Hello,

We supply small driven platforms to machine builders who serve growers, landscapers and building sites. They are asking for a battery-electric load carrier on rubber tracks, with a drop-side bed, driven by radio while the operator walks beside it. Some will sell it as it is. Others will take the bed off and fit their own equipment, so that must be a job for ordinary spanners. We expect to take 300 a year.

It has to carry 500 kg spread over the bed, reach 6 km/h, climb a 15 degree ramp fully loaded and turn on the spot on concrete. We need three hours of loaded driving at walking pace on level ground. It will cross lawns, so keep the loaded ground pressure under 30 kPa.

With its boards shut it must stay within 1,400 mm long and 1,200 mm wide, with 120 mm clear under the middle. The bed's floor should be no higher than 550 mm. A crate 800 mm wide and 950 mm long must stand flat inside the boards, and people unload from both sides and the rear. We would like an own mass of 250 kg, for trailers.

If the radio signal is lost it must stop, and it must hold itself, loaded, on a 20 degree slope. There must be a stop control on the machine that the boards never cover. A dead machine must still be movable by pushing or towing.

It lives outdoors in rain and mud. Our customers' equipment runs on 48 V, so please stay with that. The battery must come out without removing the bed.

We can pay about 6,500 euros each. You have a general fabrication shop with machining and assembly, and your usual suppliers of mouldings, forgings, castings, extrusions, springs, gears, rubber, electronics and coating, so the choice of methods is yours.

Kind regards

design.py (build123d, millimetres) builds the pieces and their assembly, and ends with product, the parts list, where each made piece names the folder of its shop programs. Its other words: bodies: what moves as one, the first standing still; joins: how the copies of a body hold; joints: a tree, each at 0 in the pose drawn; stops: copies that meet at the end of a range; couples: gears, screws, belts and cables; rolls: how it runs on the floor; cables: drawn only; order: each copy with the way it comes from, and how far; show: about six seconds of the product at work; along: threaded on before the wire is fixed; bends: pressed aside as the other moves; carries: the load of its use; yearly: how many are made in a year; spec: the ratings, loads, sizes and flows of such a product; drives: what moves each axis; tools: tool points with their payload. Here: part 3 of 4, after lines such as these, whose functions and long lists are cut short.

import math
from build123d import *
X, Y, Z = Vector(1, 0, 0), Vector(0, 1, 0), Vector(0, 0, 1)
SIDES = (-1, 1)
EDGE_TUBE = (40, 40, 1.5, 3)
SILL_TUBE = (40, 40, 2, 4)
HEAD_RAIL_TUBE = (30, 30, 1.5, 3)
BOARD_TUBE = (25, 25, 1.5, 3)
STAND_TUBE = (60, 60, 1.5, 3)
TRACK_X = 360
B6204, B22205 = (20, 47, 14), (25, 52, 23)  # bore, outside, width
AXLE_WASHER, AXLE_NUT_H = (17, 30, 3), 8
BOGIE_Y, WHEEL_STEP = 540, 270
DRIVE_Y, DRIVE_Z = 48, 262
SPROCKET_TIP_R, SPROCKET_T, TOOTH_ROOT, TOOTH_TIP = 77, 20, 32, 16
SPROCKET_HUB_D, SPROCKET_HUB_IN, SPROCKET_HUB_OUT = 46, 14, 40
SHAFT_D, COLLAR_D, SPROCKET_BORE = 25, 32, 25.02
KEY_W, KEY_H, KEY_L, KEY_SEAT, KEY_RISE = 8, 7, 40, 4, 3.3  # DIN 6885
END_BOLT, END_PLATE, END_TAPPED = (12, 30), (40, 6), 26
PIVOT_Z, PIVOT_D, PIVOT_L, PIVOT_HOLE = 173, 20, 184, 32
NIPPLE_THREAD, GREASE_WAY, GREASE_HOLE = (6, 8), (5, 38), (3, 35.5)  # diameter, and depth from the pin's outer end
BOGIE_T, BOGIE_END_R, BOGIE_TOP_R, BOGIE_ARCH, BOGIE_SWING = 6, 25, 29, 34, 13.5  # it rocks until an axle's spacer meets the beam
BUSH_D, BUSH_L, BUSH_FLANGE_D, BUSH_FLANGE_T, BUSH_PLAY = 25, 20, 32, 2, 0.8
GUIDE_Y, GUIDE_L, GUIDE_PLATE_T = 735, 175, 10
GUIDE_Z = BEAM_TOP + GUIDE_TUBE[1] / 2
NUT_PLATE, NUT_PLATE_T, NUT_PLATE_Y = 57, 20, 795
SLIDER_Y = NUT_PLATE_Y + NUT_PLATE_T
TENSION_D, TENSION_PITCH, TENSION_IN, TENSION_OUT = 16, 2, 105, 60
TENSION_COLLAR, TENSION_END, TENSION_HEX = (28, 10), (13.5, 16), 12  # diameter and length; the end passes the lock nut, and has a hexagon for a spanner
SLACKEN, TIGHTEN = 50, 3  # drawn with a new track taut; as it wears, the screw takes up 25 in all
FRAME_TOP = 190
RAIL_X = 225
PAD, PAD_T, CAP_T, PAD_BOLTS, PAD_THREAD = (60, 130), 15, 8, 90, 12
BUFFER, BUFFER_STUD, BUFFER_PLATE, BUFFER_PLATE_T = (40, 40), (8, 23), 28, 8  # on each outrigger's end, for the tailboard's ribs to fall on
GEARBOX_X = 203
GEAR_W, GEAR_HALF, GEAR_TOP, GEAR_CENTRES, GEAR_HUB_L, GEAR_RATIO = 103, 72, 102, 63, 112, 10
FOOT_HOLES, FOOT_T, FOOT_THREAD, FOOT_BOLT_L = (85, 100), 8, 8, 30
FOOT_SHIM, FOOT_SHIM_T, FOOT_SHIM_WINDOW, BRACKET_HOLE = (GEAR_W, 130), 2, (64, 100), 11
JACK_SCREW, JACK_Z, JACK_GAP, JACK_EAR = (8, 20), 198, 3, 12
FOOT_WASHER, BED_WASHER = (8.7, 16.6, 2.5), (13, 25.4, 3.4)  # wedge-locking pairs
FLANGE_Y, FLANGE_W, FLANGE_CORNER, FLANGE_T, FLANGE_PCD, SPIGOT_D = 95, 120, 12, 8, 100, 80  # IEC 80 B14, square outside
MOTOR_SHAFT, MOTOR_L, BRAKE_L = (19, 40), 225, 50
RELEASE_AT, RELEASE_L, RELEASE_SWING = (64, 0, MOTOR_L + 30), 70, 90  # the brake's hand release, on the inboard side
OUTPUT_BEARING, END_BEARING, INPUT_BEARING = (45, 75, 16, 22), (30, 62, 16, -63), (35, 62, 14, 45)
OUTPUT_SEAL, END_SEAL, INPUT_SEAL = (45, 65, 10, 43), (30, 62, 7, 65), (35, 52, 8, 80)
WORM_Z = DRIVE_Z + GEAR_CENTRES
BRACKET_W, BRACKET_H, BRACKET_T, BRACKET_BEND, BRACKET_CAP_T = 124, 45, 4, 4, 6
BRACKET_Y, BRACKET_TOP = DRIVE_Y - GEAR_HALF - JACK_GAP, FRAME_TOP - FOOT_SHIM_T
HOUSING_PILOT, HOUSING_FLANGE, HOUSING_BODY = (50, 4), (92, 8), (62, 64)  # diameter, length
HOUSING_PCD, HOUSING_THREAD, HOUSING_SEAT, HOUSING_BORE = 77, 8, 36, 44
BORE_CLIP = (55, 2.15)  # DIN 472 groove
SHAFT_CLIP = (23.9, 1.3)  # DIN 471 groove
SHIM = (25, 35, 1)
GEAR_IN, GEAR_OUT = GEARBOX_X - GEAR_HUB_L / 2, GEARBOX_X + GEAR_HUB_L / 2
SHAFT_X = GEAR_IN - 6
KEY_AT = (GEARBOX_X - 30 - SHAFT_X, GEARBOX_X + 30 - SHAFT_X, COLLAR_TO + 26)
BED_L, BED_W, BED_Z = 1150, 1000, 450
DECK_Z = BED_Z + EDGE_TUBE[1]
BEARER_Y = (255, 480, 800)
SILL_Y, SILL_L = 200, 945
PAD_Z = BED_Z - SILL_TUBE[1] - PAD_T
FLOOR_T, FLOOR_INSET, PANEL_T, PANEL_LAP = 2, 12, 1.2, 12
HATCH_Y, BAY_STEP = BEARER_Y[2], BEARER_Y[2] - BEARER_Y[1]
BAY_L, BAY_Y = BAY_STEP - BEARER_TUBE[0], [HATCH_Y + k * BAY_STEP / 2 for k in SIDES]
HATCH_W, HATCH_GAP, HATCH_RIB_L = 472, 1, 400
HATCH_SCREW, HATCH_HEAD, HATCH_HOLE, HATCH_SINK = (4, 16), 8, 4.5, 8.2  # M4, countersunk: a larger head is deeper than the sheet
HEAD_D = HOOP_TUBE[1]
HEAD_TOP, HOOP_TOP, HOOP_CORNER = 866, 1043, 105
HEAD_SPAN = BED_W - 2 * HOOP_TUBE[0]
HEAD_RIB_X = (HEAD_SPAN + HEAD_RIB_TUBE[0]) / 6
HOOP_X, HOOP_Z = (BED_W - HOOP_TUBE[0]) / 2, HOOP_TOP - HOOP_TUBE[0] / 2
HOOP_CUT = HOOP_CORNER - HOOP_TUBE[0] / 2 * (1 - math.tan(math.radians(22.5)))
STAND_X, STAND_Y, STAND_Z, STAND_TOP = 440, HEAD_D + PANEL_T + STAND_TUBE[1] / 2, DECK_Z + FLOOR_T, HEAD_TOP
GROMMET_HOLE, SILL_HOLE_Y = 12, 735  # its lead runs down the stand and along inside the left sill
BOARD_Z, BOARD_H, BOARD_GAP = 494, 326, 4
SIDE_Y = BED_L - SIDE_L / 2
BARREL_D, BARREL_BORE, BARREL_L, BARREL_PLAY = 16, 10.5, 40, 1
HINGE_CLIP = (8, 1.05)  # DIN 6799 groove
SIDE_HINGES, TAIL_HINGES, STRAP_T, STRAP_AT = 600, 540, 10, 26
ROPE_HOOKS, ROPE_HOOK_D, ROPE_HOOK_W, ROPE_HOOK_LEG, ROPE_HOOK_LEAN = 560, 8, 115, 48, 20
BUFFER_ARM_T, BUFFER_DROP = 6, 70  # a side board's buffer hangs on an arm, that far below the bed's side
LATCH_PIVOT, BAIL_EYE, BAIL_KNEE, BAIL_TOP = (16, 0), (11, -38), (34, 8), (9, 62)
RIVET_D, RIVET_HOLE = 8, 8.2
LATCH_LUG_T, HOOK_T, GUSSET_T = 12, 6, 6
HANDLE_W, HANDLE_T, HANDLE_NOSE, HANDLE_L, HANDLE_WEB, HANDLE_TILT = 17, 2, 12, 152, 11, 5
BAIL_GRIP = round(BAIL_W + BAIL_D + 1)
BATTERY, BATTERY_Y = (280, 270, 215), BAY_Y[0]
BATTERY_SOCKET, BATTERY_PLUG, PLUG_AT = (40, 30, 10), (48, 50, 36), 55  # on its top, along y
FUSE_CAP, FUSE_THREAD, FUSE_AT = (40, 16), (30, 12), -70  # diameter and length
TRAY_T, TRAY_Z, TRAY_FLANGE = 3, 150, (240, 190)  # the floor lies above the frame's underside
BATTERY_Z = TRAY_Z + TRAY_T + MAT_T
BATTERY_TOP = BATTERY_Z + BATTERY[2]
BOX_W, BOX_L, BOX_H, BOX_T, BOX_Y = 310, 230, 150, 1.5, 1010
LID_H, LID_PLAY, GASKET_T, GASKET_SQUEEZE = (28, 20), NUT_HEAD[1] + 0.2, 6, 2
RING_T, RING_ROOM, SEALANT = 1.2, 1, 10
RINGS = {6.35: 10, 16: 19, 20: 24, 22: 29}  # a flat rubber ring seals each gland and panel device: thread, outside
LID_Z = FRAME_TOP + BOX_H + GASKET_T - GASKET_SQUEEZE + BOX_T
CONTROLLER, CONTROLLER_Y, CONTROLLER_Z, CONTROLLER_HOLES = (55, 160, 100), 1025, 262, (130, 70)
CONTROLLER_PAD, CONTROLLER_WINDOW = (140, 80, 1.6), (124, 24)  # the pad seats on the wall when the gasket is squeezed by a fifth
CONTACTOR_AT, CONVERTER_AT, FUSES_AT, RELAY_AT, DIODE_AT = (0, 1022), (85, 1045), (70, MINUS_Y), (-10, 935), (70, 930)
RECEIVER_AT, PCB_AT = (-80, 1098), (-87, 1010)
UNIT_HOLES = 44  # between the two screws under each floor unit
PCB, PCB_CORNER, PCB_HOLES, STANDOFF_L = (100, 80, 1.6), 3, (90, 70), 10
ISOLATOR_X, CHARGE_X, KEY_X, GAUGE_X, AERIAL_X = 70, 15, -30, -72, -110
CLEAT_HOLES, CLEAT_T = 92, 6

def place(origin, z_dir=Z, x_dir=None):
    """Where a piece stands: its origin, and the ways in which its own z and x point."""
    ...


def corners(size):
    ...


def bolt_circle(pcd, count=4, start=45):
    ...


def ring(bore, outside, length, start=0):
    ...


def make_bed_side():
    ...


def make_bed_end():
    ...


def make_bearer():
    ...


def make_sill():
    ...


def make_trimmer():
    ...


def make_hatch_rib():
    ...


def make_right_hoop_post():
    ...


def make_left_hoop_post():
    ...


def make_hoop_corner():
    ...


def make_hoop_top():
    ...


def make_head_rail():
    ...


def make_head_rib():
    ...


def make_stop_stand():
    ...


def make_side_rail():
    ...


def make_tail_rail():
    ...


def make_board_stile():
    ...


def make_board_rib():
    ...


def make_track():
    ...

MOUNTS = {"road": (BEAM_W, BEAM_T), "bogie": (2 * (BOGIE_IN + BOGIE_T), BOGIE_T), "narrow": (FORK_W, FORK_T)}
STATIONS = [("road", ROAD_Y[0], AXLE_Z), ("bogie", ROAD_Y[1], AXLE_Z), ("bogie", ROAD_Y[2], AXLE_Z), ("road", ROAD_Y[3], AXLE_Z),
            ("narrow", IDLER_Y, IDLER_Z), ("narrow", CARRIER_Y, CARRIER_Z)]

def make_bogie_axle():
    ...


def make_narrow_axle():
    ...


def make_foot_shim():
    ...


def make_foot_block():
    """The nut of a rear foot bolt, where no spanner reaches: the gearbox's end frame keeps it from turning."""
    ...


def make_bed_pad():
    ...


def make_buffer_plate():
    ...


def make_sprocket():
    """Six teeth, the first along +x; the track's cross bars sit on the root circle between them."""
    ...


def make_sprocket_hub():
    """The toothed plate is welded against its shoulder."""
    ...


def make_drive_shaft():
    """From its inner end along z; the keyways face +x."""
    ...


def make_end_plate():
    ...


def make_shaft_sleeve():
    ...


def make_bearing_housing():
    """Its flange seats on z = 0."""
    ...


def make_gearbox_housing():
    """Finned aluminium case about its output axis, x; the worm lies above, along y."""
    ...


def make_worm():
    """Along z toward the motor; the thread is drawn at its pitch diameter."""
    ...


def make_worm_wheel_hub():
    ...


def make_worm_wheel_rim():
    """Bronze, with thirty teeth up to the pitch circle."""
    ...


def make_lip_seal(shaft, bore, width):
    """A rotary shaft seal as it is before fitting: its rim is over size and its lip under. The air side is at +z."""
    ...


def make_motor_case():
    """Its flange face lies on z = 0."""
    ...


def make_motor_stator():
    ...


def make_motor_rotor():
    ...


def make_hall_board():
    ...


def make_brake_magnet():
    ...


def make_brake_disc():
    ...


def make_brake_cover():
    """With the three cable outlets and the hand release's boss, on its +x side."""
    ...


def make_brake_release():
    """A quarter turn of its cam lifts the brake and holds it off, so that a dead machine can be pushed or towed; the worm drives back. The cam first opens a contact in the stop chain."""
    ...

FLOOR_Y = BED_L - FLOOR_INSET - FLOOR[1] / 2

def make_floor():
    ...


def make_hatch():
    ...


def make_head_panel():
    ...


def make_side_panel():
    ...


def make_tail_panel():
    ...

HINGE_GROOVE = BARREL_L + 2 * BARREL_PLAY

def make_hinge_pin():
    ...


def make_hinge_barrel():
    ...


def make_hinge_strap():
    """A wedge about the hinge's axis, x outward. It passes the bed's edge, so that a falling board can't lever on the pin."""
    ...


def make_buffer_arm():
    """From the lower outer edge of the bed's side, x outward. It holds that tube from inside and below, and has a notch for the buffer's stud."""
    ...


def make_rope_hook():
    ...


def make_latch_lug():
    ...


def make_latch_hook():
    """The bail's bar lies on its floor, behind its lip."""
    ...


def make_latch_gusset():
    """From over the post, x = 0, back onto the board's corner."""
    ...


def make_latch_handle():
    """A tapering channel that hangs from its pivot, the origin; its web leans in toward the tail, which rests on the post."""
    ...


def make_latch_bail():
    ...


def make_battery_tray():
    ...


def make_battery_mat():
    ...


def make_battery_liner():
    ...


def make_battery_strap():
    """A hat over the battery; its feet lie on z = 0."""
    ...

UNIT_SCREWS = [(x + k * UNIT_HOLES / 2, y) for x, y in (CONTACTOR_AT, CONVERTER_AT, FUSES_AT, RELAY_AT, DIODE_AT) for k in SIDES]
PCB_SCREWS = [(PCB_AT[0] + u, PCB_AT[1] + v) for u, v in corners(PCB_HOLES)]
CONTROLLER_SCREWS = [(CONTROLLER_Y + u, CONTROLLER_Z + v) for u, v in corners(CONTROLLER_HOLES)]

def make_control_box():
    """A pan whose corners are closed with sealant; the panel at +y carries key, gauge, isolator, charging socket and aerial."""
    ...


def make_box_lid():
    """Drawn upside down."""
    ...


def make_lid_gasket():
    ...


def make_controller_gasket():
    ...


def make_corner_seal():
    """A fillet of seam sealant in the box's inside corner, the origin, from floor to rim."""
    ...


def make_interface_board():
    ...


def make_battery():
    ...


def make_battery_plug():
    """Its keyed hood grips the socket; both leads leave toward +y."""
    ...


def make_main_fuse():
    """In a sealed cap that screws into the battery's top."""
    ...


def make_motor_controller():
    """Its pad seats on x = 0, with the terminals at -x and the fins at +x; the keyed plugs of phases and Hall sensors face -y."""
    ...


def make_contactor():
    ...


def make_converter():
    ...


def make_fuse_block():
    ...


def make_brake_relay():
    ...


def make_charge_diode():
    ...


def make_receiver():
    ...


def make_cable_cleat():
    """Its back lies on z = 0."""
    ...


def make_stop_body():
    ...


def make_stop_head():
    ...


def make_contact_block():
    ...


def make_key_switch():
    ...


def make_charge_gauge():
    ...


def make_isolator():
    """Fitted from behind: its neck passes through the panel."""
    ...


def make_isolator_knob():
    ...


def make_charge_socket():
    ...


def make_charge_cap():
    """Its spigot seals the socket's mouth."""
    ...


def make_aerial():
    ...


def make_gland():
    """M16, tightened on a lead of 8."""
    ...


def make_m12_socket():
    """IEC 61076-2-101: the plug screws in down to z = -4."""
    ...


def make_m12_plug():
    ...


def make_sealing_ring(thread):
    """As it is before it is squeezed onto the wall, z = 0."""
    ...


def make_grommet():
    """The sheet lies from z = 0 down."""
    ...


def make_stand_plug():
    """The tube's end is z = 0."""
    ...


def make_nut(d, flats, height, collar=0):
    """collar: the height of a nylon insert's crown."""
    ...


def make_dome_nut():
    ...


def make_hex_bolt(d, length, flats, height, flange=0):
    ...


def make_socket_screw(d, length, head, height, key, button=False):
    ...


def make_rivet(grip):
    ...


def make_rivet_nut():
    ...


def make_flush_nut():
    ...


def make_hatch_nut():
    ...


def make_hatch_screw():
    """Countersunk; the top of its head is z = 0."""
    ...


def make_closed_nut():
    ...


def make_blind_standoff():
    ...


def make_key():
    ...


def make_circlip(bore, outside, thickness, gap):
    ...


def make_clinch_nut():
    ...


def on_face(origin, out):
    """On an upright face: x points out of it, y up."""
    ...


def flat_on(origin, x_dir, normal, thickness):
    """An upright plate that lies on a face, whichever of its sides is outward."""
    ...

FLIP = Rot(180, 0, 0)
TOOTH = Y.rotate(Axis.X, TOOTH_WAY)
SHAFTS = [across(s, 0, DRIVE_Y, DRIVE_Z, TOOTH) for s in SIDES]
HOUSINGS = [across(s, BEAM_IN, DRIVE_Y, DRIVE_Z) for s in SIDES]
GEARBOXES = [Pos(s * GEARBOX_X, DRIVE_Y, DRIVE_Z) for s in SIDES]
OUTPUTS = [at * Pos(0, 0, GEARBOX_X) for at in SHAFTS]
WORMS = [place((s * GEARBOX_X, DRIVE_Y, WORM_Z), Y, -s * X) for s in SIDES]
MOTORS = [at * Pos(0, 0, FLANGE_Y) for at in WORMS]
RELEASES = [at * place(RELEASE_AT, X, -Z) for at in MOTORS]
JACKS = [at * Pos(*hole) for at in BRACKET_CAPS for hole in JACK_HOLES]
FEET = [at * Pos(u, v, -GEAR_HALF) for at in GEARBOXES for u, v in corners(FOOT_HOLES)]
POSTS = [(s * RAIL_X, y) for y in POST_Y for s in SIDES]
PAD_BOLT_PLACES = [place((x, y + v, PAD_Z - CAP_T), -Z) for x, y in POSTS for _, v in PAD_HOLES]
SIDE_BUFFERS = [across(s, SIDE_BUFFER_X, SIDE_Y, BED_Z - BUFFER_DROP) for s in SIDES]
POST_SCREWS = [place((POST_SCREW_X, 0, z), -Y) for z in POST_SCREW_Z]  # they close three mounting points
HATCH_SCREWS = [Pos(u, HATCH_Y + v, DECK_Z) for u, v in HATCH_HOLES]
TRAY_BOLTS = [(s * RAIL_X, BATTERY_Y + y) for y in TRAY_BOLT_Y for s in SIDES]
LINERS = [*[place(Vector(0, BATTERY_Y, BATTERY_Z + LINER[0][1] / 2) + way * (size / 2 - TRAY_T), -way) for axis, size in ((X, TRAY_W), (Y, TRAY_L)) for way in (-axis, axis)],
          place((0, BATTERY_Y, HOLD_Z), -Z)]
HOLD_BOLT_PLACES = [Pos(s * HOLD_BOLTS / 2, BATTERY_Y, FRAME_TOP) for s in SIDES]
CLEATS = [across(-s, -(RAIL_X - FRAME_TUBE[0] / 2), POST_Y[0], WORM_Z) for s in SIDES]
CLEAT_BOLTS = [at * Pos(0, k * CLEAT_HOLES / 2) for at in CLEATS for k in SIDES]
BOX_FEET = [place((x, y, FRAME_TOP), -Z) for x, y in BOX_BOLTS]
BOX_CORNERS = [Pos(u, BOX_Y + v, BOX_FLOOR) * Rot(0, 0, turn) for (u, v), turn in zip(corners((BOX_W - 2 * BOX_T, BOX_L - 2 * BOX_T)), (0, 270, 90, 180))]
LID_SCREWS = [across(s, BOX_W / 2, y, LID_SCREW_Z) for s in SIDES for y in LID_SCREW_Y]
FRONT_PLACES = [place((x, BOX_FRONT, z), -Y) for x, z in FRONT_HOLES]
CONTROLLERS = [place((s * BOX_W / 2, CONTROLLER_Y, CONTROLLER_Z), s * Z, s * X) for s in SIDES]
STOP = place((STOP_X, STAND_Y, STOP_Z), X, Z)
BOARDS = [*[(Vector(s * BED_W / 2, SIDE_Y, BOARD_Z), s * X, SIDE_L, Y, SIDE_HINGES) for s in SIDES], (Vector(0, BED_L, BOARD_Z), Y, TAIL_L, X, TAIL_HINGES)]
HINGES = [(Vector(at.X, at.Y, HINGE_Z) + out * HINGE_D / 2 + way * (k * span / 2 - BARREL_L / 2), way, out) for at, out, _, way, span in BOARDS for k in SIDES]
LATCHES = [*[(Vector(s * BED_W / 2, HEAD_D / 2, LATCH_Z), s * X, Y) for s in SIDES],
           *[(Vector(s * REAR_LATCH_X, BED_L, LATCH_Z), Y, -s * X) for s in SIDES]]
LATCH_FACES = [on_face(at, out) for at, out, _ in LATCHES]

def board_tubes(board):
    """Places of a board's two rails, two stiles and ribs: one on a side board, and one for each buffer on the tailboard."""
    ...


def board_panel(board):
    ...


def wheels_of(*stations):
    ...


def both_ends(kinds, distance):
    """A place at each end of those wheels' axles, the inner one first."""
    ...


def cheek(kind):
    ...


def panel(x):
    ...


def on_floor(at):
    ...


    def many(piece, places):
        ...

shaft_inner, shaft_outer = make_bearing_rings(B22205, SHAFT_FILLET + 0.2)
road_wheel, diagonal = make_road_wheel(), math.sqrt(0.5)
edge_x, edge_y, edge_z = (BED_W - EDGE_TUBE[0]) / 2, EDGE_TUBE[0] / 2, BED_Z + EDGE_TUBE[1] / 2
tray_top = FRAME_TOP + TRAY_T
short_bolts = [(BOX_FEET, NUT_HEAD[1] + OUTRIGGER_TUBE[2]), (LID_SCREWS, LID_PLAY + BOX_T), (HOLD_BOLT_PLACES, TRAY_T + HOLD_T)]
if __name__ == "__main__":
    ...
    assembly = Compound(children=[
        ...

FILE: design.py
        *many(make_bogie_axle(), wheels_of(1, 2)),  # Bogie axle
        *many(make_narrow_axle(), wheels_of(4, 5)),  # Narrow axle
        *many(ring(*AXLE_WASHER), both_ends(MOUNTS, cheek)),  # Axle washer
        *many(make_nut(16, 24, 14.8, 4.8), both_ends(MOUNTS, lambda kind: cheek(kind) + AXLE_WASHER[2])[::2]),  # Axle lock nut
        *many(make_nut(16, 24, AXLE_NUT_H), both_ends(MOUNTS, lambda kind: cheek(kind) + AXLE_WASHER[2])[1::2]),  # Axle nut
        *many(make_dome_nut(), both_ends(MOUNTS, lambda kind: cheek(kind) + AXLE_WASHER[2] + AXLE_NUT_H)[1::2]),  # Dome nut
        *many(make_track(), [Pos(s * TRACK_X, 0, 0) for s in SIDES]),  # Track

        *many(make_bearing_housing(), HOUSINGS),  # Bearing housing
        *many(make_socket_screw(8, 20, 13, 8, 6), [at * Pos(u, v, HOUSING_FLANGE[1]) for at in HOUSINGS for u, v in bolt_circle(HOUSING_PCD)]),  # Housing screw
        *many(shaft_outer, [at * Pos(0, 0, HOUSING_SEAT) for at in HOUSINGS]),  # Shaft bearing outer
        *many(shaft_inner, [at * Pos(0, 0, HOUSING_SEAT) for at in HOUSINGS]),  # Shaft bearing inner
        *many(make_circlip(46.5, BORE_CLIP[0], 2, 7.6), [at * Pos(0, 0, HOUSING_SEAT + B22205[2]) for at in HOUSINGS]),  # Bore circlip
        *many(make_drive_shaft(), [at * Pos(0, 0, SHAFT_X) for at in SHAFTS]),  # Drive shaft
        *many(make_shaft_sleeve(), [at * Pos(0, 0, GEAR_OUT) for at in SHAFTS]),  # Shaft sleeve
        *many(make_key(), [at * place((SHAFT_D / 2 - KEY_SEAT, 0, SHAFT_X + z), X, Z) for at in SHAFTS for z in KEY_AT]),  # Shaft key
        *many(ring(*SHIM), [at * Pos(0, 0, GEAR_IN - SHIM[2]) for at in SHAFTS]),  # Shim ring
        *many(make_circlip(SHAFT_CLIP[0], 29.9, 1.2, 4.2), [at * Pos(0, 0, GEAR_IN - SHIM[2] - 1.2) for at in SHAFTS]),  # Shaft circlip
        *many(make_sprocket(), [at * Pos(0, 0, TRACK_X - SPROCKET_T / 2) for at in SHAFTS]),  # Sprocket
        *many(make_sprocket_hub(), [at * Pos(0, 0, TRACK_X) for at in SHAFTS]),  # Sprocket hub
        *many(make_end_plate(), [at * Pos(0, 0, TRACK_X + SPROCKET_HUB_OUT) for at in SHAFTS]),  # End plate
        *many(make_hex_bolt(*END_BOLT, 18, 7.5), [at * Pos(0, 0, TRACK_X + SPROCKET_HUB_OUT + END_PLATE[1]) for at in SHAFTS]),  # Sprocket bolt

        *many(make_gearbox_housing(), GEARBOXES),  # Gearbox housing
        *many(make_worm(), WORMS),  # Worm
        *many(make_worm_wheel_hub(), OUTPUTS),  # Worm wheel hub
        *many(make_worm_wheel_rim(), OUTPUTS),  # Worm wheel rim
        *many(ring(*OUTPUT_BEARING), [at * turn for at in OUTPUTS for turn in (FLIP, Pos())]),  # Output bearing
        *many(make_lip_seal(*OUTPUT_SEAL[:3]), [at * turn * Pos(0, 0, OUTPUT_SEAL[3]) for at in OUTPUTS for turn in (FLIP, Pos())]),  # Output seal
        *many(ring(*END_BEARING), WORMS),  # Worm end bearing
        *many(make_lip_seal(*END_SEAL[:3]), [at * FLIP * Pos(0, 0, END_SEAL[3]) for at in WORMS]),  # Worm end seal
        *many(ring(*INPUT_BEARING), WORMS),  # Input bearing
        *many(make_lip_seal(*INPUT_SEAL[:3]), [at * Pos(0, 0, INPUT_SEAL[3]) for at in WORMS]),  # Input seal
        *many(make_foot_shim(), [Pos(s * GEARBOX_X, DRIVE_Y, BRACKET_TOP) for s in SIDES]),  # Foot shim
        *many(make_hex_bolt(*JACK_SCREW, 13, 5.3), [at * Pos(0, 0, JACK_SCREW[1] - JACK_GAP) for at in JACKS]),  # Jack screw
        *many(make_nut(JACK_SCREW[0], 13, 6.8), [at * Pos(0, 0, BRACKET_CAP_T) for at in JACKS]),  # Jack nut
        *many(make_hex_bolt(FOOT_THREAD, FOOT_BOLT_L, 13, 5.3), [at * FLIP * Pos(0, 0, FOOT_SHIM_T + BRACKET_T + FOOT_WASHER[2]) for at in FEET]),  # Foot bolt
        *many(ring(*FOOT_WASHER), [at * FLIP * Pos(0, 0, FOOT_SHIM_T + BRACKET_T) for at in FEET]),  # Foot washer
        *many(make_nut(FOOT_THREAD, 13, 6.8, 2.4), [at * Pos(0, 0, FOOT_T) for at in FEET[::2]]),  # Foot nut
        *many(make_foot_block(), [at * Pos(0, 0, FOOT_T) for at in FEET[1::2]]),  # Foot block
        *many(make_motor_case(), MOTORS),  # Motor case
        *many(make_motor_stator(), MOTORS),  # Motor stator
        *many(make_motor_rotor(), MOTORS),  # Motor rotor
        *many(ring(*B6204), [at * Pos(0, 0, z) for at in MOTORS for z in (0, MOTOR_L - B6204[2])]),  # Motor bearing
        *many(make_hall_board(), MOTORS),  # Hall sensor board
        *many(make_brake_magnet(), MOTORS),  # Brake magnet
        *many(make_brake_disc(), MOTORS),  # Brake disc
        *many(make_brake_cover(), MOTORS),  # Brake cover
        *many(make_brake_release(), RELEASES),  # Brake release
        *many(make_hex_bolt(6, 20, 10, 4), [at * FLIP * Pos(u, v, FLANGE_T) for at in MOTORS for u, v in bolt_circle(FLANGE_PCD)]),  # Motor bolt

        *many(make_bed_side(), [place((s * edge_x, edge_y, edge_z), Y, -s * X) for s in SIDES]),  # Bed side
        *many(make_bed_end(), [place((-edge_x, edge_y, edge_z), X, Y), place((-edge_x, BED_L - edge_y, edge_z), X, -Y)]),  # Bed end
        *many(make_bearer(), [place((EDGE_TUBE[0] - BED_W / 2, y, edge_z), X) for y in BEARER_Y]),  # Bearer
        *many(make_sill(), [place((s * RAIL_X, SILL_Y, BED_Z - SILL_TUBE[1] / 2), Y) for s in SIDES]),  # Sill
        *many(make_bed_pad(), [Pos(x, y, PAD_Z) for x, y in POSTS]),  # Bed pad
        *many(make_buffer_arm(), [on_face((s * BED_W / 2, SIDE_Y, BED_Z), s * X) * Pos(0, 0, -BUFFER_ARM_T / 2) for s in SIDES]),  # Buffer arm
        *many(make_buffer_plate(), SIDE_BUFFERS),  # Side buffer plate
        *many(ring(*BED_WASHER), PAD_BOLT_PLACES),  # Bed washer
        *many(make_hex_bolt(PAD_THREAD, 25, 18, 7.5), [at * Pos(0, 0, BED_WASHER[2]) for at in PAD_BOLT_PLACES]),  # Bed bolt
        *many(make_trimmer(), [place((s * RAIL_X, y - BAY_L / 2, edge_z), Y, Z) for s in SIDES for y in BAY_Y]),  # Trimmer
        Pos(0, FLOOR_Y, DECK_Z) * make_floor(),  # Floor-1
        Pos(0, HATCH_Y, DECK_Z) * make_hatch(),  # Hatch-1
        *many(make_hatch_rib(), [place((-HATCH_RIB_L / 2, y, DECK_Z - BOARD_TUBE[1] / 2), X) for y in BAY_Y]),  # Hatch rib
        *many(make_hatch_screw(), [at * Pos(0, 0, FLOOR_T - (HATCH_SINK - HATCH_HEAD) / 2) for at in HATCH_SCREWS]),  # Hatch screw
        place((-HOOP_X, HEAD_D / 2, DECK_Z), Z, X) * make_right_hoop_post(),  # Right hoop post-1
        place((HOOP_X, HEAD_D / 2, DECK_Z), Z, -X) * make_left_hoop_post(),  # Left hoop post-1
        *many(make_hoop_corner(), [place((s * HOOP_X, HEAD_D / 2, HOOP_Z - HOOP_CUT), (Z - s * X) * diagonal, (-Z - s * X) * diagonal) for s in SIDES]),  # Hoop corner
        place((HOOP_CUT - HOOP_X, HEAD_D / 2, HOOP_Z), X, -Z) * make_hoop_top(),  # Hoop top-1
        *many(make_head_rail(), [place((-HEAD_SPAN / 2, HEAD_D / 2, z), X) for z in (DECK_Z + HEAD_RAIL_TUBE[0] / 2, HEAD_TOP - HEAD_RAIL_TUBE[0] / 2)]),  # Head rail
        *many(make_head_rib(), [Pos(s * HEAD_RIB_X, HEAD_D / 2, DECK_Z + HEAD_RAIL_TUBE[0]) for s in SIDES]),  # Head rib
        place((0, HEAD_D, (DECK_Z + HEAD_TOP) / 2), Y) * make_head_panel(),  # Head panel-1
        *many(make_rivet_nut(), POST_SCREWS),  # Rivet nut
        *many(make_socket_screw(8, 20, 14, 4.4, 5, button=True), [at * Pos(0, 0, 1.5) for at in POST_SCREWS]),  # Post screw
        Pos(STAND_X, STAND_Y, STAND_Z) * make_stop_stand(),  # Stop stand-1
        Pos(STAND_X, STAND_Y, STAND_TOP) * make_stand_plug(),  # Stand plug-1
        STOP * make_stop_body(),  # Stop button body-1
        STOP * make_stop_head(),  # Stop button head-1
        STOP * make_contact_block(),  # Stop contacts-1
        *many(make_grommet(), [Pos(STAND_X, STAND_Y, STAND_Z), Pos(RAIL_X, SILL_HOLE_Y, BED_Z - SILL_TUBE[1] + SILL_TUBE[2])]),  # Grommet

        *many(make_side_rail(), [at for board in BOARDS[:2] for at in board_tubes(board)[0]]),  # Side rail
        *many(make_tail_rail(), board_tubes(BOARDS[2])[0]),  # Tail rail
        *many(make_board_stile(), [at for board in BOARDS for at in board_tubes(board)[1]]),  # Board stile
        *many(make_board_rib(), [at for board in BOARDS for at in board_tubes(board)[2]]),  # Board rib
        *many(make_side_panel(), map(board_panel, BOARDS[:2])),  # Side panel
        board_panel(BOARDS[2]) * make_tail_panel(),  # Tail panel-1
        *many(make_rope_hook(), [place(at - out * 7 + way * k * ROPE_HOOKS / 2 + Z * (BOARD_H - BOARD_TUBE[0] - ROPE_HOOK_D / 2), way.cross(Z), way) for at, out, _, way, _ in BOARDS[:2] for k in SIDES]),  # Rope hook
        *many(make_hinge_pin(), [place(at, way) for at, way, _ in HINGES]),  # Hinge pin
        *many(make_hinge_barrel(), [place(at + way * BARREL_PLAY, way) for at, way, _ in HINGES]),  # Hinge barrel
        *many(make_hinge_strap(), [on_face(at + way * (STRAP_AT + STRAP_T / 2), out) * Pos(0, 0, -STRAP_T / 2) for at, way, out in HINGES]),  # Hinge strap
        *many(make_circlip(HINGE_CLIP[0], 16, 1, 6.5), [place(at + way * HINGE_GROOVE, way, way.cross(out) * -1) for at, way, out in HINGES]),  # Hinge clip
        *many(make_latch_lug(), [at * Pos(0, 0, -LATCH_LUG_T / 2) for at in LATCH_FACES]),  # Latch lug
        *many(make_latch_gusset(), [flat_on(at, toward, out, GUSSET_T) for at, out, toward in LATCHES]),  # Latch gusset
        *many(make_latch_hook(), [at * Pos(0, 0, -HOOK_T / 2) for at in LATCH_FACES]),  # Latch hook
        *many(make_latch_handle(), [at * Pos(*LATCH_PIVOT) * Rot(0, 0, -HANDLE_TILT) for at in LATCH_FACES]),  # Latch handle
        *many(make_latch_bail(), LATCH_FACES),  # Latch bail
        *many(make_rivet(HANDLE_W), [at * Pos(*LATCH_PIVOT, HANDLE_W / 2) for at in LATCH_FACES]),  # Handle rivet
        *many(make_rivet(BAIL_GRIP), [at * Pos(*BAIL_EYE, BAIL_GRIP / 2) for at in LATCH_FACES]),  # Bail rivet

        Pos(0, BATTERY_Y, TRAY_Z) * make_battery_tray(),  # Battery tray-1
        Pos(0, BATTERY_Y, TRAY_Z + TRAY_T) * make_battery_mat(),  # Battery mat-1
        *many(make_battery_liner(), LINERS),  # Battery liner
        Pos(0, BATTERY_Y, BATTERY_Z) * make_battery(),  # Battery-1
        Pos(0, BATTERY_Y + FUSE_AT, BATTERY_TOP) * make_main_fuse(),  # Main fuse-1
        Pos(0, BATTERY_Y + PLUG_AT, BATTERY_TOP) * make_battery_plug(),  # Battery plug-1
        Pos(0, BATTERY_Y, tray_top) * make_battery_strap(),  # Battery strap-1
        *many(make_clinch_nut(), [at * FLIP for at in HOLD_BOLT_PLACES]),  # Strap nut
        *many(make_cable_cleat(), CLEATS),  # Cable cleat
        *many(make_flush_nut(), [*[Pos(x, y, FRAME_TOP) for x, y in TRAY_BOLTS], *CLEAT_BOLTS]),  # Flush nut
        *many(make_hatch_nut(), HATCH_SCREWS),  # Hatch nut
        *many(make_hex_bolt(6, 20, 10, 6.6, 14.2), [*[Pos(x, y, tray_top) for x, y in TRAY_BOLTS], *[at * Pos(0, 0, CLEAT_T) for at in CLEAT_BOLTS]]),  # Flange bolt
        *many(make_hex_bolt(6, 16, 10, 6.6, 14.2), [at * Pos(0, 0, grip) for spots, grip in short_bolts for at in spots]),  # Short flange bolt

        Pos(0, BOX_Y, FRAME_TOP) * make_control_box(),  # Control box-1
        Pos(0, BOX_Y, LID_Z) * FLIP * make_box_lid(),  # Box lid-1
        Pos(0, BOX_Y, LID_Z - BOX_T - GASKET_T) * make_lid_gasket(),  # Lid gasket-1

        *many(make_corner_seal(), BOX_CORNERS),  # Corner seal
        *many(make_closed_nut(), BOX_FEET + LID_SCREWS),  # Closed nut
        *many(make_socket_screw(4, 8, 7.6, 2.2, 2.5, button=True), [place((x, y, FRAME_TOP), -Z) for x, y in UNIT_SCREWS]),  # Unit screw
        *many(make_motor_controller(), CONTROLLERS),  # Motor controller
        *many(make_controller_gasket(), [at * place((CONTROLLER_PAD[2], 0, 0), -X) for at in CONTROLLERS]),  # Controller gasket
        *many(make_socket_screw(5, 10, 9.5, 2.75, 3, button=True), [place((s * (BOX_W / 2 - BOX_T), y, z), -s * X) for s in SIDES for y, z in CONTROLLER_SCREWS]),  # Controller screw
        on_floor(CONTACTOR_AT) * make_contactor(),  # Contactor-1
        on_floor(CONVERTER_AT) * make_converter(),  # Converter-1
        on_floor(FUSES_AT) * make_fuse_block(),  # Fuse block-1
        on_floor(RELAY_AT) * make_brake_relay(),  # Brake relay-1
        on_floor(DIODE_AT) * make_charge_diode(),  # Charge diode-1
        on_floor(RECEIVER_AT) * make_receiver(),  # Receiver-1
        *many(make_blind_standoff(), [Pos(x, y, FRAME_TOP) for x, y in PCB_SCREWS]),  # Standoff
        Pos(*PCB_AT, FRAME_TOP + STANDOFF_L) * make_interface_board(),  # Interface board-1
        *many(make_socket_screw(3, 6, 5.7, 1.65, 2, button=True), [Pos(x, y, FRAME_TOP + STANDOFF_L + PCB[2]) for x, y in PCB_SCREWS]),  # Board screw
        panel(GAUGE_X) * make_charge_gauge(),  # Charge gauge-1
        panel(KEY_X) * make_key_switch(),  # Key switch-1
        panel(KEY_X) * make_contact_block(),  # Key contacts-1
        panel(ISOLATOR_X) * make_isolator(),  # Isolator-1
        panel(ISOLATOR_X) * make_isolator_knob(),  # Isolator knob-1
        *many(make_nut(22, 26, 2.5), [*[panel(x) * FLIP * Pos(0, 0, BOX_T) for x in (GAUGE_X, KEY_X)], panel(ISOLATOR_X), STOP * FLIP * Pos(0, 0, STAND_TUBE[2])]),  # Panel nut
        panel(CHARGE_X) * make_charge_socket(),  # Charging socket-1
        panel(CHARGE_X) * make_charge_cap(),  # Charging cap-1
        panel(AERIAL_X) * make_aerial(),  # Aerial-1
        panel(AERIAL_X) * FLIP * Pos(0, 0, BOX_T) * make_nut(6.35, 8, 2),  # Aerial nut-1
        *many(make_gland(), FRONT_PLACES[:2]),  # Gland M16
        *many(make_m12_socket(), FRONT_PLACES[2:4]),  # Brake socket
        *many(make_m12_plug(), FRONT_PLACES[2:4]),  # Brake plug
        FRONT_PLACES[4] * make_m12_socket(),  # Stop socket-1
        FRONT_PLACES[4] * make_m12_plug(),  # Stop plug-1
        panel(CHARGE_X) * FLIP * Pos(0, 0, BOX_T) * make_nut(20, 24, 3),  # Lock nut M20-1
        *many(make_nut(16, 19, 2.8), [at * FLIP * Pos(0, 0, BOX_T) for at in FRONT_PLACES]),  # Lock nut M16
        *many(make_sealing_ring(22), [panel(GAUGE_X), panel(KEY_X), panel(ISOLATOR_X) * FLIP * Pos(0, 0, BOX_T), STOP]),  # Sealing ring M22
        panel(CHARGE_X) * make_sealing_ring(20),  # Sealing ring M20-1
        *many(make_sealing_ring(16), FRONT_PLACES),  # Sealing ring M16
        panel(AERIAL_X) * make_sealing_ring(6.35),  # Aerial seal-1
    ])


# ---------------------------------------------------------------- the product

STEEL, SHEET, BLACK, RED = "mild steel S235", "steel DC01", "#17181b paint", "#a81c30 paint"
SIDE_NAMES = ("right", "left")
WHEEL_NAMES = ("front wheel", "front bogie wheel", "rear bogie wheel", "rear wheel", "idler", "carrier roller")
BOARD_NAMES = ("right board", "left board", "tailboard")
LATCH_NAMES = ("right front", "left front", "right rear", "left rear")
GEARBOX = f"worm gearbox NMRV 063, ratio {GEAR_RATIO}, IEC 80 B14 input, 25 mm hollow output"
MOTOR = "brushless interior-magnet motor 48 V 1.5 kW, 12 N m to 1200 rpm, 2400 rpm at most, IEC 80 B14, Hall sensors, thermistor, 12 N m spring-applied holding brake with hand release and a 2 A contact that the release opens"
PACK = "lithium iron phosphate battery 51.2 V 60 Ah, 120 A, with protection circuit, thermistors, 100 A fuse and keyed plug, IP66"
SHAFT_BEARING = "sealed spherical roller bearing 22205-2RS, 25 x 52 x 23"
CHARGE_SOCKET = "charging socket, 20 mm panel connector, 2 poles 10 A and a contact that the plug opens, with a sealing cap, IP67"
STOP_BUTTON = "latching emergency stop switch for a 22 mm hole, red 40 mm mushroom, 2 NC 10 A, IP65"
KEY_SWITCH = "key-operated on/off switch for a 22 mm hole, 1 NO 10 A, IP65"
ISOLATOR = "battery isolator switch 60 V 200 A, IP66"


def n(name, *numbers):
    return [f"{name}-{k}" for k in numbers]


def nth(name, index, count=1):
    """The copies that belong to the index-th set of count."""
    return n(name, *range(index * count + 1, (index + 1) * count + 1))


def made(material, finish, *names):
    return {name: {"folder": name.lower().replace(" ", "_"), "material": material, "finish": finish} for name in names}


def bought(name, material, finish, grams, *threads):
    return {"bought": name, "material": material, "finish": finish, "grams": grams, **({"threads": list(threads)} if threads else {})}


def thread(male, d, pitch, start, end):
    start, end = ([0, 0, v] if isinstance(v, (int, float)) else list(v) for v in (start, end))
    return {"male": male, "d": d, "pitch": pitch, "from": start, "to": end}


def lock_nut(d, flats, height, grams):
    return bought(f"hex lock nut M{d}x1.5, {flats} across flats, {height} high", "brass", "nickel", grams, thread(False, d, 1.5, 0, height))


UNIT_THREADS = [thread(False, 4, 0.7, (k * UNIT_HOLES / 2, 0, 0), (k * UNIT_HOLES / 2, 0, 10)) for k in SIDES]
M12_CODES = {"Brake": "A", "Stop": "B"}
pieces = {
    **made("structural steel S355", BLACK, "Track beam", "Bearing plate", "Bogie plate"),
    **made(STEEL, BLACK, "Bulkhead", "Beam end", "Cross tube", "Rail", "Outrigger", "Buffer plate", "Towing eye", "Front post", "Rear post", "Post cap", "Gearbox bracket", "Bracket cap",
           "Pivot tube", "Roller lug", "Tension guide", "Guide plate", "Guide cheek", "Slider", "Nut plate", "Idler fork", "Sprocket hub", "Battery tray", "Battery strap"),
    **made(SHEET, BLACK, "Control box", "Box lid"),
    **made(STEEL, RED, "Bed side", "Bed end", "Bearer", "Sill", "Trimmer", "Bed pad", "Buffer arm", "Floor", "Hatch", "Hatch rib", "Right hoop post", "Left hoop post", "Hoop corner", "Hoop top",
           "Head rail", "Head rib", "Stop stand", "Side rail", "Tail rail", "Board stile", "Board rib", "Rope hook", "Hinge pin", "Hinge barrel", "Hinge strap", "Latch lug", "Latch gusset",
           "Latch hook"),
    "Latch bail": {"folder": "latch_bail", "material": "spring steel", "finish": RED, "flexible": True},
    **made(SHEET, RED, "Head panel", "Side panel", "Tail panel", "Latch handle"),
    **made("ductile iron", BLACK, "Road wheel", "Idler", "Carrier roller"),
    "Bogie wheel": {"folder": "road_wheel", "material": "ductile iron", "finish": RED},
    "Side buffer plate": {"folder": "buffer_plate", "material": STEEL, "finish": RED},
    **made(STEEL, "zinc steel", "Inner spacer", "Road spacer", "Bogie spacer", "Narrow spacer", "Shaft sleeve", "End plate", "Foot block", "Foot shim"),
    **made("steel C45", "zinc steel", "Road axle", "Bogie axle", "Narrow axle", "Tension screw"),
    **made("steel C45", BLACK, "Bearing housing"),
    **made("alloy steel 42CrMo4", "blackened steel", "Drive shaft"),
    **made("hardened shaft steel", "chrome", "Bogie pin"),
    **made("wear steel 450 HB", BLACK, "Sprocket"),
    **made("phosphor bronze", "bronze", "Bogie bush"),
    **made("rubber EPDM", "black rubber", "Battery mat", "Controller gasket"),
    **made("foam", "black foam", "Lid gasket", "Battery liner"),
    **made("FR4", "green", "Interface board"),
    "Track": bought("rubber track belt 180 x 72 x 37, steel cord and cross bars", "rubber", "#3a3a38 rubber", 16000),
    "Gearbox housing": bought(GEARBOX, "aluminium A380", "aluminium", 2900),
    "Worm": bought(GEARBOX, "case-hardening steel 16MnCr5", "bright steel", 750),
    "Worm wheel hub": bought(GEARBOX, "cast iron", "steel", 1500),
    "Worm wheel rim": bought(GEARBOX, "phosphor bronze", "bronze", 430),
    "Output bearing": bought(GEARBOX, "bearing steel", "steel", 240),
    "Output seal": bought(GEARBOX, "rubber NBR", "black rubber", 25),
    "Worm end bearing": bought(GEARBOX, "bearing steel", "steel", 200),
    "Worm end seal": bought(GEARBOX, "rubber NBR", "black rubber", 22),
    "Input bearing": bought(GEARBOX, "bearing steel", "steel", 150),
    "Input seal": bought(GEARBOX, "rubber NBR", "black rubber", 15),
    "Motor case": bought(MOTOR, "aluminium", BLACK, 1800, *[thread(False, 6, 1, (u, v, 0), (u, v, 13)) for u, v in bolt_circle(FLANGE_PCD)]),
    "Motor stator": bought(MOTOR, "electrical steel and copper", "copper", 4700),
    "Motor rotor": bought(MOTOR, "steel and magnets", "steel", 3700),
    "Motor bearing": bought(MOTOR, "bearing steel", "steel", 105),
    "Hall sensor board": bought(MOTOR, "FR4", "green plastic", 12),
    "Brake magnet": bought(MOTOR, "steel and copper", "zinc steel", 1300),
    "Brake disc": bought(MOTOR, "aluminium with linings", "black plastic", 150),
    "Brake cover": bought(MOTOR, "aluminium", BLACK, 180),
    "Brake release": bought(MOTOR, "steel", "zinc steel", 70),
    "Battery": bought(PACK, "ABS", "dark grey plastic", 25000, thread(False, FUSE_THREAD[0], 1.5, (0, FUSE_AT, BATTERY[2]), (0, FUSE_AT, BATTERY[2] - FUSE_THREAD[1] - 2))),
    "Main fuse": bought(PACK, "PA6", "red plastic", 60, thread(True, FUSE_THREAD[0], 1.5, 0, -FUSE_THREAD[1])),
    "Battery plug": bought(PACK, "PA6", "black plastic", 90),
    "Motor controller": bought("sealed brushless motor controller 48 V, 45 A rated, 100 A peak, with field weakening, brake output, a stop input that slows the motor at a set torque, and finned heat sink, IP66", "aluminium", "aluminium", 1900,
                               *[thread(False, 5, 0.8, (0, u, v), (12, u, v)) for u, v in corners(CONTROLLER_HOLES)]),
    "Contactor": bought("DC contactor 48 V 200 A, coil 12 V 0.5 A, with precharge resistor", "PA6-GF30", "black plastic", 400, *UNIT_THREADS),
    "Converter": bought("DC converter module 48 V to 12 V, 5 A", "aluminium", "aluminium", 260, *UNIT_THREADS),
    "Fuse block": bought("fuse block 58 V, two 10 A blade fuses", "PA6", "black plastic", 45, *UNIT_THREADS),
    "Brake relay": bought("power relay, 2 NO 60 V 5 A DC, coil 12 V 0.1 A", "PA6", "black plastic", 70, *UNIT_THREADS),
    "Charge diode": bought("ideal diode module 60 V 15 A", "aluminium", "aluminium", 45, *UNIT_THREADS),
    "Charge gauge": bought("battery gauge 48 V for a 22 mm hole, IP65", "PA6", "black plastic", 18, thread(True, 22, 1.5, 0, -13)),
    "Receiver": bought("radio receiver 2.4 GHz, 6 channels, 5 V, with a 2 A stop relay that opens on the transmitter's stop button and on loss of signal", "ABS", "black plastic", 35),
    "Aerial": bought("stub aerial 2.4 GHz with SMA bulkhead", "TPE", "black plastic", 9, thread(True, 6.35, 0.7, 0, -9)),
    "Aerial nut": bought("SMA bulkhead nut 1/4-36", "brass", "brass", 0.5, thread(False, 6.35, 0.7, 0, 2)),
    "Stop button body": bought(STOP_BUTTON, "PA6", "yellow plastic", 14, thread(True, 22, 1.5, 0, -13)),
    "Stop button head": bought(STOP_BUTTON, "PA6", "red plastic", 14),
    "Stop contacts": bought(STOP_BUTTON, "PA6", "grey plastic", 28),
    "Key switch": bought(KEY_SWITCH, "zinc", "chrome", 36, thread(True, 22, 1.5, 0, -13)),
    "Key contacts": bought(KEY_SWITCH, "PA6", "grey plastic", 20),
    "Isolator": bought(ISOLATOR, "PA6-GF30", "black plastic", 210, thread(True, 22, 1.5, -BOX_T, 14)),
    "Isolator knob": bought(ISOLATOR, "PA6", "red plastic", 15),
    "Charging socket": bought(CHARGE_SOCKET, "zinc", "nickel", 22, thread(True, 20, 1.5, 0, -13)),
    "Charging cap": bought(CHARGE_SOCKET, "TPE", "black plastic", 4),
    "Panel nut": lock_nut(22, 26, 2.5, 4),
    "Gland M16": bought("cable gland M16 x 1.5, nylon, IP68", "PA6", "black plastic", 6, thread(True, 16, 1.5, RING_ROOM, -7)),
    **{f"{use} socket": bought(f"panel socket M12, {code}-coded, 4 A, M16 x 1.5 mounting thread, IP67", "brass", "nickel", 18, thread(True, 16, 1.5, RING_ROOM, -13), thread(False, 12, 1, 5, -4))
       for use, code in M12_CODES.items()},
    **{f"{use} plug": bought(f"cable plug M12, {code}-coded, 4 A, with a cable grip, IP67", "PA6", "black plastic", 20, thread(True, 12, 1, 5, -3.5)) for use, code in M12_CODES.items()},
    **{f"Sealing ring M{d}" if d > 10 else "Aerial seal": bought(f"flat rubber washer {d} x {outside} x {RING_T}", "rubber NBR", "black rubber", round(d / 60, 1)) for d, outside in RINGS.items()},
    "Corner seal": bought("polyurethane seam sealant", "rubber", "black rubber", 9),
    "Lock nut M20": lock_nut(20, 24, 3, 4),
    "Lock nut M16": lock_nut(16, 19, 2.8, 3),
    "Grommet": bought("rubber grommet for a 12 mm hole in 2 mm sheet, 6 mm bore", "rubber", "black rubber", 1),
    "Stand plug": bought("ribbed plug for square tube 60 x 60", "LDPE", "black plastic", 14),
    "Buffer": bought("rubber buffer 40 x 40 with a steel stud M8 x 23", "rubber NR", "black rubber", 75, thread(True, BUFFER_STUD[0], 1.25, 0, -BUFFER_STUD[1])),
    "Grease nipple": bought("grease nipple DIN 71412 A, M6 x 1", "zinc steel", "zinc steel", 2.5, thread(True, NIPPLE_THREAD[0], 1, 0, -5.5)),
    "Wheel seal": bought("rotary shaft seal DIN 3760 AS 26 x 47 x 7, with dust lip", "rubber NBR", "black rubber", 12),
    "Shaft bearing outer": bought(SHAFT_BEARING, "bearing steel", "steel", 170),
    "Shaft bearing inner": bought(SHAFT_BEARING, "bearing steel", "steel", 80),
    "Cable cleat": bought("three-way cable cleat, 13 and 6 mm", "PA6", "black plastic", 40),
    "Bore circlip": bought("bore circlip DIN 472 52 x 2, groove 55 x 2.15", "spring steel", "blackened spring steel", 8.8),
    "Shaft circlip": bought("shaft circlip DIN 471 25 x 1.2, groove 23.9 x 1.3", "spring steel", "blackened spring steel", 1.8),
    "Shaft key": bought("parallel key DIN6885 A 8 x 7 x 40, steel C45", "steel C45", "bright steel", 16.8),
    "Shim ring": bought("shim ring 25 x 35 x 1, steel, DIN 988", "steel", "steel", 3.7),
    "Sprocket bolt": bought("hex bolt M12 x 30, class 8.8, zinc plated, with a thread-locking patch", "steel, class 8.8", "zinc steel", 42, thread(True, 12, 1.75, 0, -END_BOLT[1])),
    "Rivet nut": bought("blind rivet nut M8, flat head, sheet 0.5-3, steel", "zinc steel", "zinc steel", 6.7, thread(False, 8, 1.25, -8.5, -16.5)),
    "Flush nut": bought("blind rivet nut M6, countersunk head, sheet 1.5-4, steel", "zinc steel", "zinc steel", 3.4, thread(False, 6, 1, -6, -14)),
    "Hatch nut": bought("blind rivet nut M4, countersunk head, sheet 1.5-3, steel", "zinc steel", "zinc steel", 1.2, thread(False, 4, 0.7, -5, -11)),
    "Hatch screw": bought("countersunk socket screw M4 x 16, A2", "stainless steel 304", "stainless steel", 1.7, thread(True, 4, 0.7, -3, -HATCH_SCREW[1])),
    "Closed nut": bought("sealed blind rivet nut M6, closed end, flat head with a seal, sheet 0.5-3, steel", "zinc steel", "zinc steel", 6, thread(False, 6, 1, -5, -15)),
    "Standoff": bought(f"self-clinching blind standoff M3 x {STANDOFF_L}", "zinc steel", "zinc steel", 0.7, thread(False, 3, 0.5, STANDOFF_L, 3)),
    **{name: bought(f"hex flange bolt M6 x {length}, class 8.8, zinc plated, DIN 6921, with a thread-locking patch", "steel, class 8.8", "zinc steel", grams, thread(True, 6, 1, 0, -length))
       for name, length, grams in (("Flange bolt", 20, 8.9), ("Short flange bolt", 16, 8.1))},
    **{name: bought(f"button head sealing screw M{d} x {length}, A2, with an O-ring under its head", "stainless steel 304", "stainless steel", grams, thread(True, d, pitch, 0, -length))
       for name, d, pitch, length, grams in (("Unit screw", 4, 0.7, 8, 1.3), ("Controller screw", 5, 0.8, 10, 2.5))},
    **{name: bought(f"wedge-locking washer pair {size[0]} x {size[1]} x {size[2]}", "hardened steel", "zinc steel", grams) for name, size, grams in (("Foot washer", FOOT_WASHER, 2.7), ("Bed washer", BED_WASHER, 9.3))},
    # The ball bearings are the sealed kind, 2RS, and screws with no lock of their own go in with thread locker
    **{name: {"bought": standard} for name, standard in {
        "Wheel bearing outer": "BEARING 6204", "Wheel bearing inner": "BEARING 6204", "Jack screw": "ISO4017 M8x20", "Jack nut": "ISO4032 M8",
        "Axle washer": "ISO7089 M16", "Axle lock nut": "ISO7040 M16", "Axle nut": "ISO4035 M16", "Dome nut": "DIN1587 M16", "Tension nut": "ISO4032 M16",
        "Housing screw": "ISO4762 M8x20", "Foot bolt": "ISO4017 M8x30", "Foot nut": "ISO7040 M8",
        "Motor bolt": "ISO4017 M6x20", "Bed bolt": "ISO4017 M12x25", "Post screw": "ISO7380 M8x20", "Hinge clip": "DIN6799 8",
        "Handle rivet": f"RIVET {RIVET_D}x{HANDLE_W}", "Bail rivet": f"RIVET {RIVET_D}x{BAIL_GRIP}", "Strap nut": "CLINCH M6", "Board screw": "ISO7380 M3x6"}.items()},
}
pieces["Post screw"]["finish"] = "zinc steel"
pieces["Nut plate"]["threads"] = [thread(False, TENSION_D, TENSION_PITCH, 0, NUT_PLATE_T)]
pieces["Tension screw"]["threads"] = [thread(True, TENSION_D, TENSION_PITCH, TENSION_COLLAR[1] + 4, TENSION_IN), thread(True, TENSION_D, TENSION_PITCH, -4, TENSION_END[1] - TENSION_OUT)]

bodies, joints, stops, couples, drives, joins, bends = {"frame": []}, [], [], [], [], [], []


def weld(copies, *others):
    joins.extend([a, b, "weld"] for a in copies for other in others for b in other)


def hinge(name, on, at, axis, **more):
    joints.append({"name": name, "type": "hinge", "on": on, "moves": name, "at": list(at), "axis": list(axis), **more})


def put(copies, way=None, travel=100, **more):
    return {"put": list(copies), **({"from": list(way), "travel": travel} if way else {}), **more}


def group(name, steps, way=None, travel=100, **more):
    return [{"group": name, "steps": steps}, put([f"@{name}"], way, travel, **more)]


# Undercarriage: MIG welded in a jig
frame_steps = [put(n("Cross tube", 1)), put(n("Rail", 1, 2), Y), put(n("Cross tube", 2), Y), put(n("Gearbox bracket", 1, 2), -Y), put(n("Bracket cap", 1, 2), -Y),
               put(n("Outrigger", 1, 2) + n("Towing eye", 1), Y), put(n("Buffer plate", 1, 2), Y), put(n("Front post", 1, 2) + n("Rear post", 1, 2), Z), put(n("Post cap", 1, 2, 3, 4), Z)]
for i, s in enumerate(SIDES):
    beam, guide, webs = nth("Track beam", i), nth("Tension guide", i), nth("Bulkhead", i, 2) + nth("Beam end", i, 2)
    frame_steps += group(f"{SIDE_NAMES[i]} beam", [put(beam), put(webs, -Z), put(nth("Pivot tube", i), s * X, 200), put(nth("Bearing plate", i), -s * X), put(nth("Roller lug", i, 2), Z), put(guide, Z),
                                                   put(nth("Guide plate", i), Z), put(nth("Guide cheek", i, 2), Z)], s * X)
    weld(beam, n("Cross tube", 1, 2), webs, nth("Pivot tube", i), nth("Bearing plate", i), nth("Roller lug", i, 2), guide, nth("Guide cheek", i, 2))
    weld(guide, nth("Guide plate", i), nth("Guide cheek", i, 2))
    weld(n("Cross tube", 1), nth("Rail", i), nth("Gearbox bracket", i))
    weld(n("Cross tube", 2), nth("Rail", i), nth("Outrigger", i), nth("Rear post", i))
    weld(nth("Gearbox bracket", i), nth("Bracket cap", i))
    weld(nth("Outrigger", i), nth("Buffer plate", i))
    weld(nth("Front post", i), nth("Rail", i), nth("Post cap", i))
    weld(nth("Rear post", i), nth("Post cap", i + 2))
weld(n("Cross tube", 2), n("Towing eye", 1))
order = [*group("undercarriage", frame_steps), put(nth("Flush nut", 0, 6), Z, 20), put(n("Flush nut", 7, 8), X, 20), put(n("Flush nut", 9, 10), -X, 20)]
nut_seats = n("Rail", 1, 2) * 3 + n("Front post", 1, 1, 2, 2)
joins += [[nut, tube, "crimp"] for nut, tube in zip(nth("Flush nut", 0, len(nut_seats)), nut_seats)]

# Running gear and drives
for i, (s, side) in enumerate(zip(SIDES, SIDE_NAMES)):
    out, track, sprocket = s * X, f"Track-{i + 1}", f"{side} sprocket"
    slider, plates, bushes = nth("Slider", i) + nth("Nut plate", i) + nth("Idler fork", i), nth("Bogie plate", i, 2), nth("Bogie bush", i, 2)
    screw, tension_nut = nth("Tension screw", i), nth("Tension nut", i)
    pin, nipple = nth("Bogie pin", i), nth("Grease nipple", i)
    bodies |= {f"{side} bogie": plates + pin + nipple, f"{side} slider": slider[:], f"{side} tension screw": screw + tension_nut}
    hinge(f"{side} bogie", "frame", (s * TRACK_X, BOGIE_Y, PIVOT_Z), X, range=[-BOGIE_SWING, BOGIE_SWING])
    stops += [{"joint": f"{side} bogie", "at": k * BOGIE_SWING, "between": [f"Bogie spacer-{4 * i + 3 + k}", f"Track beam-{i + 1}"]} for k in SIDES]
    turns = 360 / TENSION_PITCH
    hinge(f"{side} tension screw", "frame", (s * TRACK_X, GUIDE_Y, GUIDE_Z), -Y, range=[-SLACKEN * turns, TIGHTEN * turns], holds_by=tension_nut + nth("Guide plate", i))
    joints.append({"name": f"{side} slider", "type": "slide", "on": "frame", "moves": f"{side} slider", "at": [s * TRACK_X, SLIDER_Y, GUIDE_Z], "axis": list(Y), "range": [-SLACKEN, TIGHTEN]})
    couples.append({"follows": f"{side} slider", "drive": f"{side} tension screw", "ratio": 1 / turns, "between": [slider[1], screw[0]]})
    weld(slider[:1], slider[1:])
    order += group(f"{side} tensioner", [put(slider[:1]), put(slider[1:2], -Y), put(slider[2:], Y), put(screw, -Y)], Y, 260) + [put(tension_nut, -Y, 50)]
    joins += [[bush, f"Pivot tube-{i + 1}", "press"] for bush in bushes]
    cheeks = [put([bogie_plate], path=[list(way * reach), [0, 0, -200]]) for bogie_plate, way, reach in zip(plates, (-out, out), (12, 40))]
    order += [put(bushes[:1], -out, BUSH_L + 2), put(bushes[1:], out, 30), put(pin, out, 200), cheeks[0]]
    tighten = []

    for k, (kind, y, z) in enumerate(STATIONS):
        index, name = len(STATIONS) * i + k, f"{side} {WHEEL_NAMES[k]}"
        of_kind = 2 * i + [station[0] for station in STATIONS[:k]].count(kind)
        wheel = nth(f"{kind.title()} wheel", of_kind) if kind != "narrow" else nth(WHEEL_NAMES[k].capitalize(), i)
        outers, inners, spacers = nth("Wheel bearing outer", index, 2), nth("Wheel bearing inner", index, 2), nth(f"{kind.title()} spacer", of_kind, 2)
        seals = nth("Wheel seal", index, 2)
        tube, axle_copy, washers = nth("Inner spacer", index), nth(f"{kind.title()} axle", of_kind), nth("Axle washer", index, 2)
        nuts = nth("Axle lock nut", index) + nth("Axle nut", index) + nth("Dome nut", index)
        carrier = f"{side} bogie" if kind == "bogie" else f"{side} slider" if WHEEL_NAMES[k] == "idler" else "frame"
        bodies[name] = wheel + outers + seals
        bodies[carrier] += inners + spacers + tube + axle_copy + washers + nuts
        joins += [[c, wheel[0], "press"] for c in outers + seals]
        hinge(name, carrier, (s * TRACK_X, y, z), X)
        couples.append({"follows": name, "drive": sprocket, "between": wheel + nth("Sprocket", i), "belt": track})
        way = {"idler": Y, "carrier roller": Z}.get(WHEEL_NAMES[k], -Z)
        order += group(name, [put(wheel), put([outers[0], inners[0]], -out, 40), put(tube, out, 120), put([outers[1], inners[1]], out, 40),
                              put(seals[:1], -out, 40), put(seals[1:], out, 40), put(spacers[:1], -out, 40), put(spacers[1:], out, 40)], way, 150)
        order.append(put(axle_copy, out, 240))
        tighten += [put(washers[:1], -out, 30), put(nuts[:1], path=[list(-out * 23.2), list(Z * 40 if way == Z else -out * 10)]),
                    put(washers[1:], out, 30), put(nuts[1:2], out, 30), put(nuts[2:], out, 30)]
    order += [cheeks[1], *tighten, put(nipple, out, 20)]

    housing, rings, keys = nth("Bearing housing", i), nth("Shaft bearing outer", i) + nth("Shaft bearing inner", i), nth("Shaft key", i, 3)
    gearbox = [c for name, count in (("Gearbox housing", 1), ("Worm", 1), ("Worm wheel hub", 1), ("Worm wheel rim", 1), ("Output bearing", 2), ("Output seal", 2), ("Worm end bearing", 1),
                                     ("Worm end seal", 1), ("Input bearing", 1), ("Input seal", 1)) for c in nth(name, i, count)]
    motor = [c for name, count in (("Motor case", 1), ("Motor stator", 1), ("Motor rotor", 1), ("Motor bearing", 2), ("Hall sensor board", 1), ("Brake magnet", 1), ("Brake disc", 1),
                                   ("Brake cover", 1), ("Brake release", 1)) for c in nth(name, i, count)]
    bodies[sprocket] = rings[1:] + keys + [c for name in ("Drive shaft", "Shaft sleeve", "Shim ring", "Shaft circlip", "Sprocket", "Sprocket hub", "End plate", "Sprocket bolt",
                                                          "Worm wheel hub", "Worm wheel rim") for c in nth(name, i)]
    bodies[f"{side} worm"] = nth("Worm", i) + nth("Motor rotor", i) + nth("Brake disc", i)
    hinge(sprocket, "frame", (s * TRACK_X, DRIVE_Y, DRIVE_Z), X)
    hinge(f"{side} worm", "frame", (s * GEARBOX_X, DRIVE_Y, WORM_Z), Y)
    couples.append({"follows": f"{side} worm", "drive": sprocket, "ratio": GEAR_RATIO, "between": nth("Worm", i) + nth("Worm wheel rim", i), "unit": True})
    # 12 N m, and 23 at peak, through 10 to 1 at 86 per cent, up to 3.1 km/h; above that the power stays at 1.5 kW, up to 6 km/h.
    # The brake holds 120 N m at the sprocket; a stronger one would pitch a high load over in a stop downhill.
    drives.append({"joint": sprocket, "by": nth("Motor stator", i) + nth("Motor rotor", i), "rated": 103, "peak": 198, "speed": 1390, "brake": True})
    bodies[f"{side} brake release"] = nth("Brake release", i)
    hinge(f"{side} brake release", "frame", RELEASES[i].position, -X, range=[0, RELEASE_SWING], holds_by=nth("Brake release", i) + nth("Brake cover", i))
    shaft = nth("Drive shaft", i)
    joins += [[rings[1], shaft[0], "press"], [nth("Bore circlip", i)[0], housing[0], "snap"], [nth("Shaft circlip", i)[0], shaft[0], "snap"]]
    order += [put(housing, out, 150), put(nth("Housing screw", i, 4), out, 40), *group(f"{side} shaft", [put(shaft), put(rings, -out, 180)], out, 280),
              put(nth("Bore circlip", i), out, 100), put(nth("Shaft sleeve", i), -out, 180), put(keys, TOOTH, 20)]
    motor_bolts = [put([bolt], path=[[0, -21, 0], [40 * math.copysign(1, -s * u), 0, 0]]) for bolt, (u, _) in zip(nth("Motor bolt", i, 4), bolt_circle(FLANGE_PCD))]
    order += group(f"{side} drive", [put(gearbox), put(motor, Y), *motor_bolts, *[put([c], k * X, 30) for c, k in zip(nth("Foot block", i, 2), SIDES)]], -out, 125)
    order += [put(nth("Shim ring", i), -out, 20), put(nth("Shaft circlip", i), -out, 20), put(nth("Foot shim", i), -out, 125)]
    for jack, jack_nut in zip(nth("Jack screw", i, 2), nth("Jack nut", i, 2)):
        order += group(jack.lower(), [put([jack]), put([jack_nut], Y, 20)], -Y, 30)
    order += [put(nth("Foot washer", i, 4), -Z, 50), put(nth("Foot bolt", i, 4), -Z, 50)]
    order += [put([nut], path=[[0, 0, 14], [18 * k, 0, 0], [0, -80, 0]]) for nut, k in zip(nth("Foot nut", i, 2), SIDES)]
    weld(nth("Sprocket", i), nth("Sprocket hub", i))
    order += [*group(sprocket, [put(nth("Sprocket hub", i)), put(nth("Sprocket", i), out, 60)], out), put(nth("End plate", i), out, 20), put(nth("Sprocket bolt", i), out, 40)]
order.append(put(n("Track", 1, 2), in_place="wound"))  # each endless track is levered on from the side with its idler slackened

# Battery and controls
order += [*group("battery tray", [put(n("Battery tray", 1)), put(n("Strap nut", 1, 2), -Z, 20)], Z, 320), put(nth("Flange bolt", 0, 6), Z, 30), put(n("Battery mat", 1), Z, 320),
          put(n("Battery liner", 1, 2, 3, 4), Z, 100), put(n("Battery", 1) + n("Main fuse", 1), Z, 320),
          *group("battery strap", [put(n("Battery strap", 1)), put(n("Battery liner", 5), -Z, 30)], Z, 250), put(n("Short flange bolt", 9, 10), Z, 30), put(n("Battery plug", 1), Z, 30)]
floor_units = n("Contactor", 1) + n("Converter", 1) + n("Fuse block", 1) + n("Brake relay", 1) + n("Charge diode", 1)
box_steps = [put(n("Control box", 1)), put(n("Standoff", 1, 2, 3, 4) + n("Closed nut", 1, 2, 3, 4), -Z, 25), put(n("Closed nut", 5, 6), -X, 25), put(n("Closed nut", 7, 8), X, 25),
             put(n("Corner seal", 1, 2, 3, 4), in_place="poured")]
